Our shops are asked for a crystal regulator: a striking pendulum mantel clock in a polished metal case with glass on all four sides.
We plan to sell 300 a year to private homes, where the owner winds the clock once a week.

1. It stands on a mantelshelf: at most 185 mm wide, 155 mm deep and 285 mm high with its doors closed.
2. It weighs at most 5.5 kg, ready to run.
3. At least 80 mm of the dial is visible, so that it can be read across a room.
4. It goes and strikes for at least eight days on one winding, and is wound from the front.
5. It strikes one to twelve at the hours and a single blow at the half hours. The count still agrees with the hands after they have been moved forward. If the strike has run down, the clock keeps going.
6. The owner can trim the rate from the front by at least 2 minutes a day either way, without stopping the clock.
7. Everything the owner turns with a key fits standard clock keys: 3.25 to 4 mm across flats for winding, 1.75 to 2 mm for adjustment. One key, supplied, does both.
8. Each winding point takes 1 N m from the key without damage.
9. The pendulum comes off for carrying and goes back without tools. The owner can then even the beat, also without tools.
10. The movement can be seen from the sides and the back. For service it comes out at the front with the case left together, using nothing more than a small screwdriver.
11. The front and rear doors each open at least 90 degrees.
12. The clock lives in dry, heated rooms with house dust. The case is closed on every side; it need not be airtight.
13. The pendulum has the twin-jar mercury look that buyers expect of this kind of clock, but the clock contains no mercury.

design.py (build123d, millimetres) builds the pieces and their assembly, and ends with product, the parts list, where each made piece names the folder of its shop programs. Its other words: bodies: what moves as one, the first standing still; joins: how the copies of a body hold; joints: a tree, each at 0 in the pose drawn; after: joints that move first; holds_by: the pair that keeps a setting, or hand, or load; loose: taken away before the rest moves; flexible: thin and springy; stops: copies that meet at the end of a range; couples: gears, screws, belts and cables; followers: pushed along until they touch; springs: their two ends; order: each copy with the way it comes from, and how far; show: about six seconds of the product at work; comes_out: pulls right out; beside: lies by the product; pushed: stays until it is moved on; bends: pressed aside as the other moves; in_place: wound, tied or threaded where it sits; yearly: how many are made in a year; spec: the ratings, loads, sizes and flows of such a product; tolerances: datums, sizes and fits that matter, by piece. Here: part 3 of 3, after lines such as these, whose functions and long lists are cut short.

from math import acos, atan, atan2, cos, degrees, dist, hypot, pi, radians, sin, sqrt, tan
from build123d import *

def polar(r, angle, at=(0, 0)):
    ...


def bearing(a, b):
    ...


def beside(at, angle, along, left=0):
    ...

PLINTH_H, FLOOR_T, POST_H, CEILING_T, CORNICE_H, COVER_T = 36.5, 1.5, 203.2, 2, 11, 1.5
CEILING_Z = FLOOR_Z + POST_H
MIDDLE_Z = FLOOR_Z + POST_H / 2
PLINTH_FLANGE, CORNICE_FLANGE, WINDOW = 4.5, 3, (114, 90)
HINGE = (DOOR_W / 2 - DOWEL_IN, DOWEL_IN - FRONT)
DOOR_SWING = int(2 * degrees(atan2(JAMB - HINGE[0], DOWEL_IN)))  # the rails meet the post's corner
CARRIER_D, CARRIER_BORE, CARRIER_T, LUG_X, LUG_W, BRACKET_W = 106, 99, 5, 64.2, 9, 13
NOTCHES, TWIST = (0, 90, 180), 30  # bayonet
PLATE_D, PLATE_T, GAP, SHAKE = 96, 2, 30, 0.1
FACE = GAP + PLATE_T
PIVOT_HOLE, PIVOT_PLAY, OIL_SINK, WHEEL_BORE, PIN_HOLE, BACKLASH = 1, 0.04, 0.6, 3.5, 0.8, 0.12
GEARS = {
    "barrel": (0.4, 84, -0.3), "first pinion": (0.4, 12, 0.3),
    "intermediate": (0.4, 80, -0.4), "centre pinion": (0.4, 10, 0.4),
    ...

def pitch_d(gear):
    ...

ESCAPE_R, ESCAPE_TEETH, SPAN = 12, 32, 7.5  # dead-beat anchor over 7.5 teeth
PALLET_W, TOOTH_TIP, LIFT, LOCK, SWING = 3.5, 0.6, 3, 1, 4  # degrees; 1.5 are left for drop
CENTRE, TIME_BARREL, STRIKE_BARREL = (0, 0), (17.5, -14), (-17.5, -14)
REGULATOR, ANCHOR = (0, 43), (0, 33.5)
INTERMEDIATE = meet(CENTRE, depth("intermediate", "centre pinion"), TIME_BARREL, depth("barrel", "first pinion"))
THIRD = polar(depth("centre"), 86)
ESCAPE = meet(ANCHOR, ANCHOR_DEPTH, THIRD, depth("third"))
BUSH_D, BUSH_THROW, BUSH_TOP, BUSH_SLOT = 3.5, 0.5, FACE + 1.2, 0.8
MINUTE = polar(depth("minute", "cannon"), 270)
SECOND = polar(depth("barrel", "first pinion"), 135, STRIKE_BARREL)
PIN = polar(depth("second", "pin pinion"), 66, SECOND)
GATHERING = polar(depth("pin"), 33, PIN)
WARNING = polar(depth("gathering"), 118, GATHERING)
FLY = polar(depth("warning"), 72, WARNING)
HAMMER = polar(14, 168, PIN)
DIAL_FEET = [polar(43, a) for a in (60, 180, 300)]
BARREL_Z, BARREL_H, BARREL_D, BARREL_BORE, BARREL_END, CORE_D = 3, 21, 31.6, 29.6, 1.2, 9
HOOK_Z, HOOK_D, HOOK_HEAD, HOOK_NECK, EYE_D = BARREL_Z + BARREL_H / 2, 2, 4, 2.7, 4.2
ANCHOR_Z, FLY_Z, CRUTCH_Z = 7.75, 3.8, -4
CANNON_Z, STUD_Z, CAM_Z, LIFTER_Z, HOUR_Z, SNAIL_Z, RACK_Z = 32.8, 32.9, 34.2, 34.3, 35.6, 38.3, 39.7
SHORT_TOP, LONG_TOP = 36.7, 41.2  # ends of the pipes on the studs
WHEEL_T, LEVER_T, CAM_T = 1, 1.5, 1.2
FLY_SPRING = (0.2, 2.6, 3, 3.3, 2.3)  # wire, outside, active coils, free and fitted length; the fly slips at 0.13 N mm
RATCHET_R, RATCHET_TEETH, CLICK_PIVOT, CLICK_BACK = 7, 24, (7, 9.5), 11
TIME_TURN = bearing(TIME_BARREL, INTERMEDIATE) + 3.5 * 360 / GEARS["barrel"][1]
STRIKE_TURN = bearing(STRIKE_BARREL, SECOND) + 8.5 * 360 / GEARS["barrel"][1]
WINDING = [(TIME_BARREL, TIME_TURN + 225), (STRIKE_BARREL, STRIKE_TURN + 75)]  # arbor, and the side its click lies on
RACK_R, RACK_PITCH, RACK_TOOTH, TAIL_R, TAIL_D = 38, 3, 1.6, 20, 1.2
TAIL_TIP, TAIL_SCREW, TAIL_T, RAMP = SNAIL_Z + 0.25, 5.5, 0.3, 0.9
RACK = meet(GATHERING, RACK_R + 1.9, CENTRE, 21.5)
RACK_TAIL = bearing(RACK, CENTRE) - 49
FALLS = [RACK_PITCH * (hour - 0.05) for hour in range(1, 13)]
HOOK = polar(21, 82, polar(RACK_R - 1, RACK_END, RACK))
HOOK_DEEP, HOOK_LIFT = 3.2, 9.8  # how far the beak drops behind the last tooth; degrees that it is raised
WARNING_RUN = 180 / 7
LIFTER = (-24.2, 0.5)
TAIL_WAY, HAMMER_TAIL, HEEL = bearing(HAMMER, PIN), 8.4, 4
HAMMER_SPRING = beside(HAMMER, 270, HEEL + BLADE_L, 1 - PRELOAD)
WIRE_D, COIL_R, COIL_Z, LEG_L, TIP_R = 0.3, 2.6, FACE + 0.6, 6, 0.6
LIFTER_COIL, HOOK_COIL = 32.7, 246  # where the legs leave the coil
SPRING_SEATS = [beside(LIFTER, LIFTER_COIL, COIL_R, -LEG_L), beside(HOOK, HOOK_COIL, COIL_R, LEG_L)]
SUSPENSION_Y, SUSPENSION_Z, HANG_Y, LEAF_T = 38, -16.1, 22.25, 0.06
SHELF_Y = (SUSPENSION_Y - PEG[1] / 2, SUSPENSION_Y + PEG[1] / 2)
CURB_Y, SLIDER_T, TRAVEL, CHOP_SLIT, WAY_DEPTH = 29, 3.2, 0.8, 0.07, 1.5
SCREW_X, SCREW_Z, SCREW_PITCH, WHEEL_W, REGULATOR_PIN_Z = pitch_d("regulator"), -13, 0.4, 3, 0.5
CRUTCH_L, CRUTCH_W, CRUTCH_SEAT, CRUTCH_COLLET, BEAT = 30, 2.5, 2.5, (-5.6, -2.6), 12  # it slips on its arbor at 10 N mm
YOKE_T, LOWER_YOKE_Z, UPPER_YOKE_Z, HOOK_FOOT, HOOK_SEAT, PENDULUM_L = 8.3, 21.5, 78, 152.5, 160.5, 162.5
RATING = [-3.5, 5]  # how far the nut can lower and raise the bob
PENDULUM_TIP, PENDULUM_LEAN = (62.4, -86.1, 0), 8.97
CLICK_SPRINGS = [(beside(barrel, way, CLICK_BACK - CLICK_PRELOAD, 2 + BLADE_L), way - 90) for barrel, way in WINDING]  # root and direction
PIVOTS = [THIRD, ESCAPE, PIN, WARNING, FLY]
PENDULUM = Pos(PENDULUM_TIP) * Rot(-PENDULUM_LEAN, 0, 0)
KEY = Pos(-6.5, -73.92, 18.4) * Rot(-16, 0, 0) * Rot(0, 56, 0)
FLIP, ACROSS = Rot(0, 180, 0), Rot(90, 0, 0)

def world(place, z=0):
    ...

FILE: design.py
# ---------------------------------------------------------------- product

def made(material, finish, *names, **more):
    return {name: {"folder": name.lower().replace(" ", "_"), "material": material, "finish": finish, **more,
                   **({"threads": THREADS[name]} if name in THREADS else {})} for name in names}


def copies(name, *numbers):
    return [f"{name}-{n}" for n in numbers]


def ones(*names):
    return [f"{name}-1" for name in names]


def joined(how, host, *guests):
    return [[guest, host, how] for guest in guests]


def hinge(name, place, on="frame", **more):
    """A joint of the movement; it counts clockwise, seen from the front."""
    return {"name": name, "type": "hinge", "on": on, "moves": name, "at": world(place, GAP / 2), "axis": BACK, **more}


def mesh(follows, drive, gear, driver, *between):
    return {"follows": follows, "drive": drive, "ratio": -GEARS[driver][1] / GEARS[gear][1], "between": between}


def put(way, *names, travel=60, **more):
    return {"put": names, "from": way, "travel": travel, **more}


def each(way, *names, **more):
    return [put(way, name, **more) for name in names]


def group(name, first, *steps):
    return {"group": name, "steps": [{"put": [first]}, *steps]}


def radial(angle):
    return [cos(radians(angle)), 0, sin(radians(angle))]


def wheel_on(name, arbor, way, *more):
    return group(name, arbor, put(way, f"{name.capitalize()} wheel-1"), *more)

def barrel_group(n, turn):
    return [group(f"arbor {n}", f"Barrel arbor-{n}", put(radial(turn + 90), f"Arbor hook-{n}")),
            group(f"barrel {n}", f"Barrel-{n}", put(radial(turn + 90), f"Spring hook-{n}"), put(FORE, f"@arbor {n}"),
                  {"put": [f"Mainspring-{n}"], "in_place": "wound"}, put(FORE, f"Barrel lid-{n}"))]


def door_group(n):
    out = [0, 2 * n - 3, 0]
    return group(f"door {n}", f"Door rail-{n}", put(UP, f"Hinge stile-{n}", f"Knob stile-{n}"), put(DOWN, f"Door dowel-{2 * n - 1}"),
                 put(out, f"Knob-{n}"), put([2 * n - 3, 0, 0], f"Door buffer-{n}"), put(UP, f"@Door pane {n}", travel=210), put(UP, f"Door top rail-{n}"),
                 put(UP, f"Door dowel-{2 * n}", f"Hinge pin-{n}"), put(UP, f"Wave washer-{n}"))


def door_hung(n):
    side = 3 - 2 * n
    return [{"put": [f"@door {n}"], "turn": {"at": [0, side * HINGE[1], CEILING_Z], "axis": [-side, 0, 0], "angle": 2.5},
             "path": [[0, 0, -2.3], [0, -60 * side, 0]]}, put([0, -side, 0], f"Wave washer-{n + 2}"), put(DOWN, f"Door pivot-{n}")]


UP, DOWN, FORE, BACK, LEFT, RIGHT = [0, 0, 1], [0, 0, -1], [0, -1, 0], [0, 1, 0], [-1, 0, 0], [1, 0, 0]
ROD_UP = list(PENDULUM.z_axis.direction)
ROD_DOWN = [-v for v in ROD_UP]
ROD_FRONT = list((PENDULUM * ACROSS).z_axis.direction)
HAMMER_PINS = copies("Wheel pin", *range(1, 9))
FRONT_STUDS = [*copies("Short stud", 1, 2), *copies("Long stud", 1, 2), *copies("Steady pin", 1, 2), "Anchor bush-1"]
BACK_PINS = [*copies("Short dowel", 1, 2, 3, 4, 5), *copies("Banking pin", 1, 2)]
RACK_PIN, KEY_TURN = polar(TAIL_R, RACK_TAIL + FALLS[0], RACK), 360 * TRAVEL / SCREW_PITCH


def thread(d, pitch, start, end, male=True):
    return {"male": male, "d": d, "pitch": pitch, "from": start, "to": end}

THREADS = {  # where two made pieces screw together
    "Plinth": [thread(3, 0.5, [s * HINGE[0], s * HINGE[1], PLINTH_H], [s * HINGE[0], s * HINGE[1], PLINTH_H - PLINTH_FLANGE], False) for s in (-1, 1)],
    "Door pivot": [thread(3, 0.5, [0, 0, -1], [0, 0, 0.2 - PLINTH_FLANGE])],
    "Carrier": [thread(3, 0.5, [0, -CARRIER_D / 2, CARRIER_T / 2], [0, -CARRIER_BORE / 2, CARRIER_T / 2], False)],
    "Thumb screw": [thread(3, 0.5, [0, 0, 0.5], [0, 0, -3.15])],
    "Side rod": [thread(2, 0.4, [0, 0, z], [0, 0, z + 5]) for z in (LOWER_YOKE_Z - 3, UPPER_YOKE_Z + YOKE_T - 2)],
    "Finial": [thread(2, 0.4, [0, 0, 0], [0, 0, 4.3], False)],
    "Pendulum rod": [thread(3, 0.5, [0, 0, 2.6], [0, 0, 27])],
    "Rating nut": [thread(3, 0.5, [0, 0, 0], [0, 0, 15], False)],
    "Regulator screw": [thread(2, SCREW_PITCH, [0, 0, CURB_Y - 1.5], [0, 0, CURB_Y + SLIDER_T - 0.4])],
    "Slider": [thread(2, SCREW_PITCH, [SCREW_X, -SCREW_Z, 0], [SCREW_X, -SCREW_Z, SLIDER_T], False)],
}

product = {
    "name": "Crystal regulator mantel clock",
    "yearly": 300,
    "pieces": {
        **made("brass CC754S", "brass", "Plinth", "Cornice"),
        **made("brass C260", "brass", "Floor", "Ceiling", "Cover", "Carrier", "Gong stand", "Ratchet bridge", "Dial plate", "Front plate", "Back plate", "Intermediate wheel",
               "Centre wheel", "Third wheel", "Escape wheel", "Second wheel", "Pin wheel", "Gathering wheel", "Warning wheel", "Minute wheel",
               "Hour wheel", "Snail", "Lifting cam", "Crutch", "Key wing"),
        **made("brass C260", "brass", "Pillar", "Dial foot", set=True),
        **made("brass C260", "gold", "Minute hand", "Hour hand"),
        **made("brass C360", "brass", "Right post", "Left post", "Rear post", "Side rail", "Door rail", "Door top rail", "Hinge stile", "Knob stile", "Knob",
               "Cover boss", "Thumb screw", "Bezel", "Hour collet", "Barrel", "Barrel lid", "Cannon pinion",
               "Minute pinion", "Hour pipe", "Back cock", "Anchor bush", "Crutch collet", "Regulator screw", "Slider", "Chop",
               "Fly collet", "Lever pipe", "Lifter pipe", "Hammer collet", "Hammer head",
               "Pendulum hook", "Lower yoke", "Upper yoke", "Ferrule", "Finial", "Rating nut", "Collar", "Winding pipe", "Regulating pipe"),
        **made("steel C45", "steel", "First arbor", "Centre arbor", "Third arbor", "Escape arbor", "Pin arbor", "Gathering arbor",
               "Warning arbor", "Fly arbor", "Anchor arbor", "Ratchet", "Click", "Rack", "Rack hook", "Hammer tail"),
        **made("tool steel O1", "steel", "Anchor"),
        **made("alloy steel 42CrMo4", "steel", "Barrel arbor", "Door pivot"),
        **made("aluminium 6061-T6", "aluminium", "Fly"),
        **made("steel DC01", "steel", "Lifting lever"),
        **made("free-cutting steel 11SMnPb30", "steel", "Spring hook", "Arbor hook", "Click bush", "Short stud", "Long stud", "Regulator arbor",
               "Rack pin", "Hammer arbor", "Pendulum rod", "Side rod"),
        **made("free-cutting steel 11SMnPb30", "blackened steel", "Hand collet"),
        **made("mild steel S235", "steel", "Hammer shank"),
        **made("spring steel", "blackened steel", "Gong"),
        **made("spring steel", "steel", "Flat spring", "Click spring", "Tail spring", "Lifter spring", "Hook spring", flexible=True),
        **made("spring steel", "steel", "Fly spring", "Slider spring", "Gathering pallet"),
        **made("stainless steel 303", "polished stainless steel", "Slug"),
        **made("copper", "white paint", "Dial"),
        **made("leather", "leather", "Hammer leather"),
        "Door pane": {"bought": "bevelled glass pane 117 x 194 x 3", "material": "glass", "finish": "clear"},
        "Side pane": {"bought": "bevelled glass pane 90 x 195 x 3", "material": "glass", "finish": "clear"},
        **{f"{name} bedding": {"bought": "self-adhesive glazing channel 3 x 2", "material": "rubber EPDM", "finish": "black rubber"} for name in ("Door", "Side")},
        "Vial": {"bought": "flat-bottomed glass tube 10 x 58", "material": "glass", "finish": "clear"},
        "Mainspring": {"bought": "hole-end clock mainspring 18 x 0.25 x 1100", "material": "spring steel", "finish": "blackened steel", "flexible": True},
        "Suspension spring": {"bought": "twin-leaf clock suspension spring 19 x 6 x 0.06", "material": "spring steel", "finish": "steel"},
        "Taper pin": {"bought": "clock taper pin 0.8 x 5.6", "material": "steel", "finish": "steel"},
        "Door dowel": {"bought": "coiled spring pin ISO 8750 1 x 10", "material": "spring steel", "finish": "steel"},
        "Hand washer": {"bought": "light wave spring washer 2.2 x 5 x 0.1, 20 N", "material": "spring steel", "finish": "steel", "flexible": True},
        "Door buffer": {"bought": "domed rubber plug 3 x 3", "material": "rubber EPDM", "finish": "black rubber"},
        **{f"{name} screw": {"bought": f"slotted cheese head screw M1.6 x {length}", "material": "steel", "finish": "steel",
                             "threads": [thread(1.6, 0.35, [0, 0, 0], [0, 0, -length])]} for name, length in (("Set", 4), ("Chop", 5), ("Tail", 2))},
        **{name: {"bought": size} for name, size in {
            "Post screw": "ISO7045 M3x12", "Case screw": "ISO7045 M3x6", "Long screw": "ISO7045 M2x10", "Bridge screw": "ISO7045 M2x5",
            "Click screw": "ISO7045 M2x4", "Spring screw": "ISO7045 M2x3", "Dowel": "ISO2338 2x8", "Hinge pin": "ISO2338 2x12", "Short dowel": "ISO2338 2x4",
            "Banking pin": "ISO2338 2x12", "Guide pin": "ISO2338 2x12", "Steady pin": "ISO2338 2x4", "Stop pin": "ISO2338 1x4",
            "Wheel pin": "ISO2338 1x4", "Wave washer": "DIN137 M2"}.items()},
    },
    "bodies": {
        "frame": [],
        **{door: [*copies("Door dowel", 2 * n - 1, 2 * n),
                  *[f"{name}-{n}" for name in ("Door rail", "Door top rail", "Hinge stile", "Knob stile", "Door pane", "Door bedding", "Knob", "Hinge pin", "Door buffer")]]
           for n, door in ((1, "front door"), (2, "rear door"))},
        "time winding": ["Barrel arbor-1", "Ratchet-1", "Arbor hook-1"],
        "strike winding": ["Barrel arbor-2", "Ratchet-2", "Arbor hook-2"],
        "time barrel": ["Barrel-1", "Barrel lid-1", "Spring hook-1"],
        "strike barrel": ["Barrel-2", "Barrel lid-2", "Spring hook-2"],
        "time click": ["Click-1"],
        "strike click": ["Click-2"],
        "intermediate": ones("First arbor", "Intermediate wheel"),
        "centre": [*ones("Centre arbor", "Centre wheel", "Hand collet"), "Hand washer-1", "Taper pin-13"],
        "third": ones("Third arbor", "Third wheel"),
        "escape": ones("Escape arbor", "Escape wheel"),
        "anchor": ones("Anchor arbor", "Anchor"),
        "crutch": ones("Crutch", "Crutch collet"),
        "hands": ones("Cannon pinion", "Lifting cam", "Minute hand"),
        "minute": ones("Minute pinion", "Minute wheel"),
        "hour": ones("Hour pipe", "Hour wheel", "Snail"),
        "hour hand": ones("Hour collet", "Hour hand"),
        "regulator": ["Regulator arbor-1", "Taper pin-14"],
        "regulator screw": ones("Regulator screw"),
        "slider": ones("Slider", "Chop", "Chop screw"),
        "second": ["First arbor-2", "Second wheel-1"],
        "pin": [*ones("Pin arbor", "Pin wheel"), *HAMMER_PINS],
        "gathering": ones("Gathering arbor", "Gathering wheel", "Gathering pallet"),
        "warning": [*ones("Warning arbor", "Warning wheel"), "Wheel pin-9"],
        "fly": ones("Fly arbor", "Fly collet", "Fly spring"),
        "vanes": ones("Fly"),
        "hammer": [*ones("Hammer arbor", "Hammer tail", "Hammer collet", "Hammer shank", "Hammer head", "Hammer leather"), "Set screw-2"],
        "lifter": [*ones("Lifting lever", "Lifter pipe"), "Dowel-1"],
        "rack": ones("Rack", "Lever pipe", "Tail spring", "Tail screw"),
        "rack pin": ones("Rack pin"),
        "hook": ["Rack hook-1", "Lever pipe-2"],
        "pendulum": ones("Pendulum rod", "Pendulum hook"),
        "bob": [*ones("Lower yoke", "Upper yoke", "Collar"), *copies("Finial", 1, 2, 3, 4), *copies("Ferrule", 1, 2, 3, 4),
                *[c for name in ("Side rod", "Vial", "Slug") for c in copies(name, 1, 2)]],
        "rating nut": ones("Rating nut"),
        "set screw": ones("Set screw"),
        "key": ones("Key wing", "Winding pipe", "Regulating pipe"),
    },
    "joins": [
        *joined("solder", "Cover-1", *copies("Cover boss", 1, 2)),
        *joined("solder", "Gong stand-1", "Gong-1"),
        *[join for n in (1, 2) for join in (
            *joined("solder", f"Door rail-{n}", f"Hinge stile-{n}", f"Knob stile-{n}"),
            *joined("press", f"Door rail-{n}", f"Door dowel-{2 * n - 1}"),
            *joined("press", f"Door top rail-{n}", f"Door dowel-{2 * n}", f"Hinge pin-{n}"),
            *joined("press", f"Knob stile-{n}", *copies("Door dowel", 2 * n - 1, 2 * n), f"Knob-{n}", f"Door buffer-{n}"),
            *joined("press", f"Hinge stile-{n}", f"Hinge pin-{n}"),
            *joined("glue", f"Door pane-{n}", f"Door bedding-{n}"),
            *joined("glue", f"Side pane-{n}", f"Side bedding-{n}"),
            *joined("press", f"Barrel-{n}", f"Barrel lid-{n}", f"Spring hook-{n}"),
            *joined("press", f"Barrel arbor-{n}", f"Arbor hook-{n}"),
            *joined("glue", f"Vial-{n}", f"Slug-{n}", "Lower yoke-1"),
            *joined("solder", f"Side rod-{n}", *copies("Ferrule", n, n + 2)))],
        *joined("stake", "Front plate-1", *copies("Pillar", 1, 2, 3, 4)),
        *joined("stake", "Dial plate-1", *copies("Dial foot", 1, 2, 3)),
        # Taper pins are wedged in by hand and can be drawn again
        *[[f"Taper pin-{n}", host, "press"] for n, host in enumerate([
            *copies("Pillar", 1, 2, 3, 4), "Back cock-1", *copies("Short stud", 1, 2), *copies("Long stud", 1, 2),
            *copies("Dial foot", 1, 2, 3), "Centre arbor-1", "Regulator arbor-1"], 1)],
        *joined("press", "Front plate-1", *FRONT_STUDS),
        *joined("solder", "Carrier-1", "Stop pin-1"),
        *joined("press", "Back plate-1", *BACK_PINS),
        *joined("press", "Bezel-1", *copies("Short dowel", 6, 7, 8)),
        *joined("solder", "Bezel-1", "Dial plate-1"),
        *joined("glue", "Dial plate-1", "Dial-1"),
        *[[f"{name} wheel-1", f"{name} arbor-1", "press"] for name in ("Centre", "Third", "Escape", "Pin", "Gathering", "Warning")],
        ["Intermediate wheel-1", "First arbor-1", "press"],
        ["Second wheel-1", "First arbor-2", "press"],
        *joined("solder", "Pin wheel-1", *HAMMER_PINS),
        *joined("solder", "Warning wheel-1", "Wheel pin-9"),
        *joined("press", "Gathering arbor-1", "Gathering pallet-1"),
        *joined("press", "Fly arbor-1", "Fly collet-1"),
        *joined("press", "Anchor arbor-1", "Anchor-1"),
        *joined("solder", "Crutch collet-1", "Crutch-1"),
        *joined("press", "Back cock-1", "Guide pin-1"),
        *joined("press", "Cannon pinion-1", "Lifting cam-1"),
        *joined("press", "Minute pinion-1", "Minute wheel-1"),
        *joined("press", "Hour pipe-1", "Hour wheel-1", "Snail-1"),
        *joined("solder", "Hour collet-1", "Hour hand-1"),
        *joined("press", "Hammer arbor-1", "Hammer tail-1"),
        *joined("solder", "Hammer shank-1", "Hammer collet-1", "Hammer head-1"),
        *joined("glue", "Hammer head-1", "Hammer leather-1"),
        *joined("press", "Lifting lever-1", "Lifter pipe-1", "Dowel-1"),
        *joined("press", "Rack-1", "Lever pipe-1"),
        *joined("press", "Rack hook-1", "Lever pipe-2"),
        *joined("solder", "Pendulum rod-1", "Pendulum hook-1"),
        *joined("solder", "Upper yoke-1", "Collar-1"),
        *joined("solder", "Key wing-1", "Winding pipe-1", "Regulating pipe-1"),
    ],
    "joints": [
        {"name": "pendulum", "type": "slide", "on": "frame", "moves": "pendulum", "at": PENDULUM_TIP, "axis": [0.94, -0.34, 0], "range": [0, 70], "loose": True},
        {"name": "set screw", "type": "screw", "on": "bob", "moves": "set screw", "at": list((PENDULUM * Pos(0, 0, UPPER_YOKE_Z + YOKE_T / 2)).position),
         "axis": ROD_FRONT, "pitch": 0.35, "range": [0, 3600], "comes_out": True},
        {"name": "rating nut", "type": "screw", "on": "pendulum", "moves": "rating nut", "at": PENDULUM_TIP, "axis": ROD_UP, "pitch": 0.5,
         "range": [720 * mm for mm in RATING], "after": {"pendulum": 70, "set screw": 360}},
        {"name": "bob", "type": "slide", "on": "pendulum", "moves": "bob", "at": PENDULUM_TIP, "axis": ROD_UP, "range": RATING,
         "holds_by": ["Set screw-1", "Pendulum rod-1"]},
        {"name": "key", "type": "slide", "on": "frame", "moves": "key", "at": list(KEY.position), "axis": FORE, "range": [0, 20], "loose": True},
        *[{"name": door, "type": "hinge", "on": "frame", "moves": door, "at": [s * HINGE[0], s * HINGE[1], MIDDLE_Z], "axis": UP, "range": [0, DOOR_SWING],
           "holds_by": [f"Wave washer-{n}", f"Door top rail-{n}"]} for n, s, door in ((1, 1, "front door"), (2, -1, "rear door"))],
        # The clicks let the winding arbors turn one way only, and the mainsprings end that after ten turns
        hinge("time winding", TIME_BARREL),
        hinge("strike winding", STRIKE_BARREL),
        hinge("time click", beside(*WINDING[0], *CLICK_PIVOT), range=[-8, 0]),
        hinge("strike click", beside(*WINDING[1], *CLICK_PIVOT), range=[-8, 0]),
        hinge("time barrel", TIME_BARREL),
        hinge("intermediate", INTERMEDIATE),
        hinge("centre", CENTRE),
        hinge("third", THIRD),
        hinge("escape", ESCAPE),
        hinge("anchor", ANCHOR, range=[-SWING, SWING]),
        hinge("crutch", ANCHOR, on="anchor", range=[-BEAT, BEAT], holds_by=["Crutch collet-1", "Anchor arbor-1"]),
        hinge("hands", CENTRE, on="centre", holds_by=["Hand washer-1", "Cannon pinion-1"]),  # set forward only
        hinge("minute", MINUTE),
        hinge("hour", CENTRE),
        hinge("hour hand", CENTRE, on="hour", holds_by=["Hour collet-1", "Hour pipe-1"]),
        hinge("regulator", REGULATOR, range=[-KEY_TURN, KEY_TURN]),
        {"name": "regulator screw", "type": "hinge", "on": "frame", "moves": "regulator screw", "at": world((SCREW_X, SUSPENSION_Y), SCREW_Z), "axis": UP},
        {"name": "slider", "type": "slide", "on": "frame", "moves": "slider", "at": world((-SCREW_X, CURB_Y), SCREW_Z), "axis": UP, "range": [-TRAVEL, TRAVEL]},
        hinge("strike barrel", STRIKE_BARREL),
        hinge("second", SECOND),
        hinge("pin", PIN),
        hinge("gathering", GATHERING, range=[WARNING_RUN - 360, 0], after={"hands": 12}),  # one blow of up to twelve, a turn each
        hinge("warning", WARNING),
        hinge("fly", FLY),
        hinge("vanes", FLY, on="fly", holds_by=["Fly spring-1", "Fly-1"]),
        hinge("hammer", HAMMER, range=[-22, 0]),
        hinge("lifter", LIFTER, range=[0, 9]),
        hinge("hook", HOOK, range=[-HOOK_LIFT, 0]),
        hinge("rack", RACK, range=[FALLS[0] - FALLS[-1], FALLS[0] + 4.5], holds_by=["Rack hook-1", "Rack-1"]),
        {"name": "rack pin", "type": "slide", "on": "rack", "moves": "rack pin", "at": world(RACK_PIN, RACK_Z), "axis": FORE, "range": [0, SNAIL_Z + WHEEL_T - TAIL_TIP]},
    ],
    "stops": [*[{"joint": "anchor", "at": s * SWING, "between": ["Anchor-1", f"Banking pin-{n}"]} for n, s in ((1, 1), (2, -1))],
              *[{"joint": "crutch", "at": s * BEAT, "between": ["Crutch-1", f"Short dowel-{n}"]} for n, s in ((1, 1), (2, -1))],
              {"joint": "slider", "at": -TRAVEL, "between": ["Slider-1", "Back cock-1"]},
              {"joint": "slider", "at": TRAVEL, "between": ["Slider-1", "Regulator screw-1"]},
              {"joint": "front door", "at": DOOR_SWING, "between": ["Door rail-1", "Right post-1"]},
              {"joint": "rear door", "at": DOOR_SWING, "between": ["Door rail-2", "Rear post-1"]}],
    "couples": [
        mesh("third", "escape", "third", "pinion", "Third wheel-1", "Escape arbor-1"),
        mesh("centre", "third", "centre", "pinion", "Centre wheel-1", "Third arbor-1"),
        mesh("intermediate", "centre", "intermediate", "centre pinion", "Intermediate wheel-1", "Centre arbor-1"),
        mesh("time barrel", "intermediate", "barrel", "first pinion", "Barrel-1", "First arbor-1"),
        mesh("minute", "hands", "minute", "cannon", "Minute wheel-1", "Cannon pinion-1"),
        mesh("hour", "minute", "hour", "minute pinion", "Hour wheel-1", "Minute pinion-1"),
        mesh("pin", "gathering", "pin", "pinion", "Pin wheel-1", "Gathering arbor-1"),
        mesh("second", "pin", "second", "pin pinion", "Second wheel-1", "Pin arbor-1"),
        mesh("strike barrel", "second", "barrel", "first pinion", "Barrel-2", "First arbor-2"),
        mesh("warning", "gathering", "pinion", "gathering", "Warning arbor-1", "Gathering wheel-1"),
        mesh("fly", "warning", "pinion", "warning", "Fly arbor-1", "Warning wheel-1"),
        {"follows": "regulator screw", "drive": "regulator", "ratio": 1, "between": ["Regulator screw-1", "Regulator arbor-1"]},
        {"follows": "slider", "drive": "regulator screw", "ratio": -SCREW_PITCH / 360, "between": ["Slider-1", "Regulator screw-1"]},
    ],
    "followers": [
        {"joint": "bob", "between": ["Lower yoke-1", "Rating nut-1"], "toward": -1},
        {"joint": "escape", "between": ["Escape wheel-1", "Anchor-1"], "toward": 1, "runs_on": 360 / ESCAPE_TEETH},
        {"joint": "time click", "between": ["Click-1", "Ratchet-1"], "toward": 1},
        {"joint": "strike click", "between": ["Click-2", "Ratchet-2"], "toward": 1},
        {"joint": "hammer", "between": ["Hammer tail-1", *HAMMER_PINS, "Short dowel-5"], "toward": 1},
        {"joint": "lifter", "between": ["Lifting lever-1", "Lifting cam-1"], "toward": 1},
        {"joint": "rack", "between": ["Rack-1", "Gathering pallet-1"], "pushed": True},  # its weight drops it onto the hook or snail
        {"joint": "hook", "between": ["Rack hook-1", "Rack-1", "Dowel-1"], "toward": -1},
    ],
    "bends": [["Click spring-1", "Click-1"], ["Click spring-2", "Click-2"], ["Flat spring-1", "Hammer tail-1"], ["Tail spring-1", "Rack pin-1"],
              ["Lifter spring-1", "Lifting lever-1"], ["Hook spring-1", "Rack hook-1"], ["Door buffer-1", "Left post-1"], ["Door buffer-2", "Rear post-2"]],
    "springs": [
        *[{"copy": f"Mainspring-{n}", "from": [f"{side} winding", world(polar(CORE_D / 2, turn + 90, barrel), HOOK_Z)],
           "to": [f"{side} barrel", world(polar(BARREL_BORE / 2, turn + 90, barrel), HOOK_Z)]}
          for n, side, barrel, turn in ((1, "time", TIME_BARREL, TIME_TURN), (2, "strike", STRIKE_BARREL, STRIKE_TURN))],
        *[{"copy": f"Click spring-{n}", "from": ["frame", world(CLICK_SPRINGS[n - 1][0], FACE + 0.5)],
           "to": [f"{side} click", world(beside(*WINDING[n - 1], CLICK_BACK, 2), FACE + 0.5)]} for n, side in ((1, "time"), (2, "strike"))],
        {"copy": "Flat spring-1", "from": ["frame", world(HAMMER_SPRING, 0.3)], "to": ["hammer", world(beside(HAMMER, 270, HEEL, 1), 0.3)]},
        {"copy": "Lifter spring-1", "from": ["frame", world(SPRING_SEATS[0], FACE - 1)], "to": ["lifter", world(beside(LIFTER, LIFTER_COIL, COIL_R, LEG_L), LIFTER_Z + 0.5)]},
        {"copy": "Hook spring-1", "from": ["frame", world(SPRING_SEATS[1], FACE - 1)], "to": ["hook", world(beside(HOOK, HOOK_COIL, COIL_R, -LEG_L), RACK_Z + 0.75)]},
        {"copy": "Tail spring-1", "from": ["rack", world(polar(TAIL_SCREW, RACK_TAIL + FALLS[0], RACK), LONG_TOP + TAIL_T / 2)], "to": ["rack pin", world(RACK_PIN, LONG_TOP + TAIL_T)]},
        {"copy": "Slider spring-1", "from": ["slider", world((SCREW_X, CURB_Y + SLIDER_T), SCREW_Z)], "to": ["frame", world((SCREW_X, SHELF_Y[0]), SCREW_Z)]},
        {"copy": "Fly spring-1", "from": ["fly", world(FLY, FLY_Z - FLY_SPRING[-1])], "to": ["vanes", world(FLY, FLY_Z)]},
    ],
    "beside": ["Key wing-1", "Pendulum rod-1"],
    "tolerances": {"together": [["Back plate", "Back cock"]],
                   "Anchor bush": {"features": [{"at": [BUSH_D / 2, 0, FACE - 0.8], "size": "js6"}]},
                   **{f"{name} plate": {"features": [{"at": [*place, PLATE_T / 2], "position": 0.04} for place in (CENTRE, GATHERING, *PIVOTS)]}
                      for name in ("Front", "Back")},
                   **{f"{name} wheel": {"features": [{"at": [WHEEL_BORE / 2, 0, WHEEL_T / 2], "position": 0.06}]}
                      for name in ("Centre", "Third", "Escape", "Pin", "Gathering", "Warning")}},
    "spec": {"size": [165, None, 256], "grams": 4800, "run_hours": 192,
             "work": [{"drive": "hands", "by": "finger", "out": "hour", "travel": 30}],
             "loads": [{"joint": f"{side} winding", "newton_metres": 1} for side in ("time", "strike")]},
    "order": [
        *barrel_group(1, TIME_TURN), *barrel_group(2, STRIKE_TURN),
        wheel_on("intermediate", "First arbor-1", FORE),
        wheel_on("centre", "Centre arbor-1", BACK),
        wheel_on("third", "Third arbor-1", FORE),
        wheel_on("escape", "Escape arbor-1", BACK),
        wheel_on("second", "First arbor-2", FORE),
        group("pinned", "Pin wheel-1", put(BACK, *HAMMER_PINS)),
        group("pin", "Pin arbor-1", put(BACK, "@pinned")),
        wheel_on("gathering", "Gathering arbor-1", BACK),
        wheel_on("warning", "Warning arbor-1", FORE, put(FORE, "Wheel pin-9")),
        group("fly", "Fly arbor-1", *each(BACK, "Fly-1", "Fly spring-1", "Fly collet-1")),
        group("crutch", "Crutch collet-1", put(BACK, "Crutch-1")),
        group("anchor", "Anchor arbor-1", put(BACK, "Anchor-1")),
        group("tail", "Hammer arbor-1", put(BACK, "Hammer tail-1")),
        group("hammer", "Hammer shank-1", put(FORE, "Hammer collet-1"), put(RIGHT, "Hammer head-1"), put(DOWN, "Hammer leather-1")),
        group("front plate", "Front plate-1", put(BACK, *copies("Pillar", 1, 2, 3, 4)), put(FORE, *FRONT_STUDS)),
        group("cannon", "Cannon pinion-1", put(FORE, "Lifting cam-1")),
        wheel_on("minute", "Minute pinion-1", BACK),

        group("hour", "Hour pipe-1", put(BACK, "Hour wheel-1"), put(FORE, "Snail-1")),
        group("lifter", "Lifting lever-1", put(BACK, "Lifter pipe-1", "Dowel-1")),
        group("rack", "Rack-1", put(BACK, "Lever pipe-1"), *each(FORE, "Rack pin-1", "Tail spring-1", "Tail screw-1")),
        group("hook", "Rack hook-1", put(BACK, "Lever pipe-2")),
        group("cock", "Back cock-1", put(BACK, "Slider-1"), put(UP, "Guide pin-1"), put(BACK, "Slider spring-1"), put(UP, "Regulator screw-1")),
        group("dial", "Dial plate-1", put(BACK, *copies("Dial foot", 1, 2, 3)), put(FORE, "Bezel-1"),
              *[put(radial(way - TWIST), f"Short dowel-{n}") for n, way in enumerate(NOTCHES, 6)], put(FORE, "Dial-1")),
        group("hour hand", "Hour collet-1", put(FORE, "Hour hand-1")),
        group("movement", "Back plate-1", put(BACK, *BACK_PINS), put(FORE, "Flat spring-1"),
              put(FORE, *copies("Spring screw", 3, 4)), *each(FORE, "@tail", "@centre"), put(FORE, "@barrel 1", "@barrel 2"),
              *each(FORE, "@pin", "@second", "@gathering", "@fly"), {"put": ["@warning"], "path": [[0, -2.3, 0], [-0.6, 0, 0.2], [0, -60, 0]]},
              *each(FORE, "@anchor", "@escape", "@third", "@intermediate", "@front plate"),
              {"put": copies("Taper pin", 1, 2, 3, 4), "path": [[0, 0, 5], [0, 30, 0]]},
              put(FORE, *copies("Ratchet", 1, 2), *copies("Click bush", 1, 2)), put(FORE, *copies("Ratchet bridge", 1, 2), *copies("Click", 1, 2)),
              put(FORE, *copies("Bridge screw", 1, 2), *copies("Click screw", 1, 2), *copies("Click spring", 1, 2)),
              put(FORE, *copies("Spring screw", 1, 2), "Lifter spring-1", "Hook spring-1"),
              *each(FORE, "Hand washer-1", "@minute", "@cannon", "@lifter"), put(DOWN, *copies("Taper pin", 6, 7)),
              *each(FORE, "@hour", "@rack", "@hook", "Gathering pallet-1"), put(UP, *copies("Taper pin", 8, 9)),
              *each(BACK, "@crutch", "@cock"), put(BACK, *copies("Long screw", 3, 4)),
              put(BACK, "Regulator arbor-1", travel=70, lead=pi * pitch_d("regulator"), at=world(REGULATOR)), put(UP, "Taper pin-14"),
              put(BACK, "Suspension spring-1"), put(RIGHT, "Taper pin-5"), put(BACK, "Chop-1"), put(LEFT, "Chop screw-1"),
              put(FORE, "@dial"), *[put(radial(bearing(CENTRE, foot) - 90), f"Taper pin-{n}") for n, foot in enumerate(DIAL_FEET, 10)],
              *each(FORE, "@hour hand", "Minute hand-1", "Hand collet-1"), put(radial(bearing(CENTRE, INTERMEDIATE) - 54), "Taper pin-13")),
        group("cover", "Cover-1", put(DOWN, *copies("Cover boss", 1, 2))),
        group("carrier", "Carrier-1", put(BACK, "Stop pin-1")),
        group("gong", "Gong stand-1", put(LEFT, "Gong-1")),
        *[group(f"{name} pane {n}", f"{name} pane-{n}", {"put": [f"{name} bedding-{n}"], "in_place": "wound"}) for name in ("Door", "Side") for n in (1, 2)],
        door_group(1), door_group(2),
        group("bob", "Upper yoke-1", put(ROD_UP, "Collar-1")),
        *[group(f"side rod {n}", f"Side rod-{n}", put(ROD_UP, f"Ferrule-{n}"), put(ROD_DOWN, f"Ferrule-{n + 2}")) for n in (1, 2)],
        *[group(f"vial {n}", f"Vial-{n}", put(ROD_UP, f"Slug-{n}")) for n in (1, 2)],
        group("rod", "Pendulum rod-1", put(ROD_UP, "Pendulum hook-1")),
        group("pendulum", "Lower yoke-1", put(ROD_UP, "@side rod 1", "@side rod 2", "@vial 1", "@vial 2"), put(ROD_UP, "@bob"),
              put(ROD_UP, *copies("Finial", 3, 4)), put(ROD_DOWN, *copies("Finial", 1, 2)), put(ROD_UP, "@rod", travel=110),
              put(ROD_DOWN, "Rating nut-1"), put(ROD_FRONT, "Set screw-1")),
        group("key", "Key wing-1", put(list(KEY.z_axis.direction), "Regulating pipe-1"), put(list(-KEY.z_axis.direction), "Winding pipe-1")),

        {"put": ["Plinth-1"]}, put(UP, "Floor-1"), put(UP, "Right post-1", "Left post-1"), put(DOWN, *copies("Post screw", 3, 4)),
        put(BACK, "@carrier"), put(BACK, *copies("Long screw", 1, 2)), put(UP, *copies("Rear post", 1, 2)),
        put(DOWN, *copies("Post screw", 1, 2)), put(RIGHT, "Side rail-1"), put(LEFT, "Side rail-3"),
        put(UP, "@Side pane 1", "@Side pane 2", travel=210), put(UP, *copies("Side rail", 2, 4)),
        put(UP, "Ceiling-1"), put(BACK, "@gong"), put(UP, *copies("Case screw", 3, 4, 5, 6)),
        put(UP, "Cornice-1"), put(UP, *copies("Post screw", 5, 6, 7, 8)),
        put(UP, "@cover"),
        {"put": copies("Case screw", 1, 2), "path": [[0, 0, -12], [0, 70, 0]]},
        put(FORE, "@movement", travel=110, turn={"at": world(CENTRE), "axis": FORE, "angle": TWIST}),
        {"put": ["Thumb screw-1"], "path": [[0, 0, -10], [0, -40, 0]]},
        put(BACK, "@hammer"), put(DOWN, "Set screw-2"), *door_hung(1), *door_hung(2), put(FORE, "@pendulum"), put(FORE, "@key"),
    ],
    "show": [{"move": {"pendulum": 70}, "seconds": 0.6}, {"move": {"front door": 95}, "seconds": 0.8},
             {"move": {"hands": 12, "anchor": SWING}, "seconds": 0.5},
             {"move": {"gathering": WARNING_RUN - 360, "anchor": -SWING}, "seconds": 2},
             *[{"move": {"anchor": s * SWING}, "seconds": 0.35} for s in (1, -1, 1, -1)],
             {"move": {"hands": 120}, "seconds": 0.8}],
}
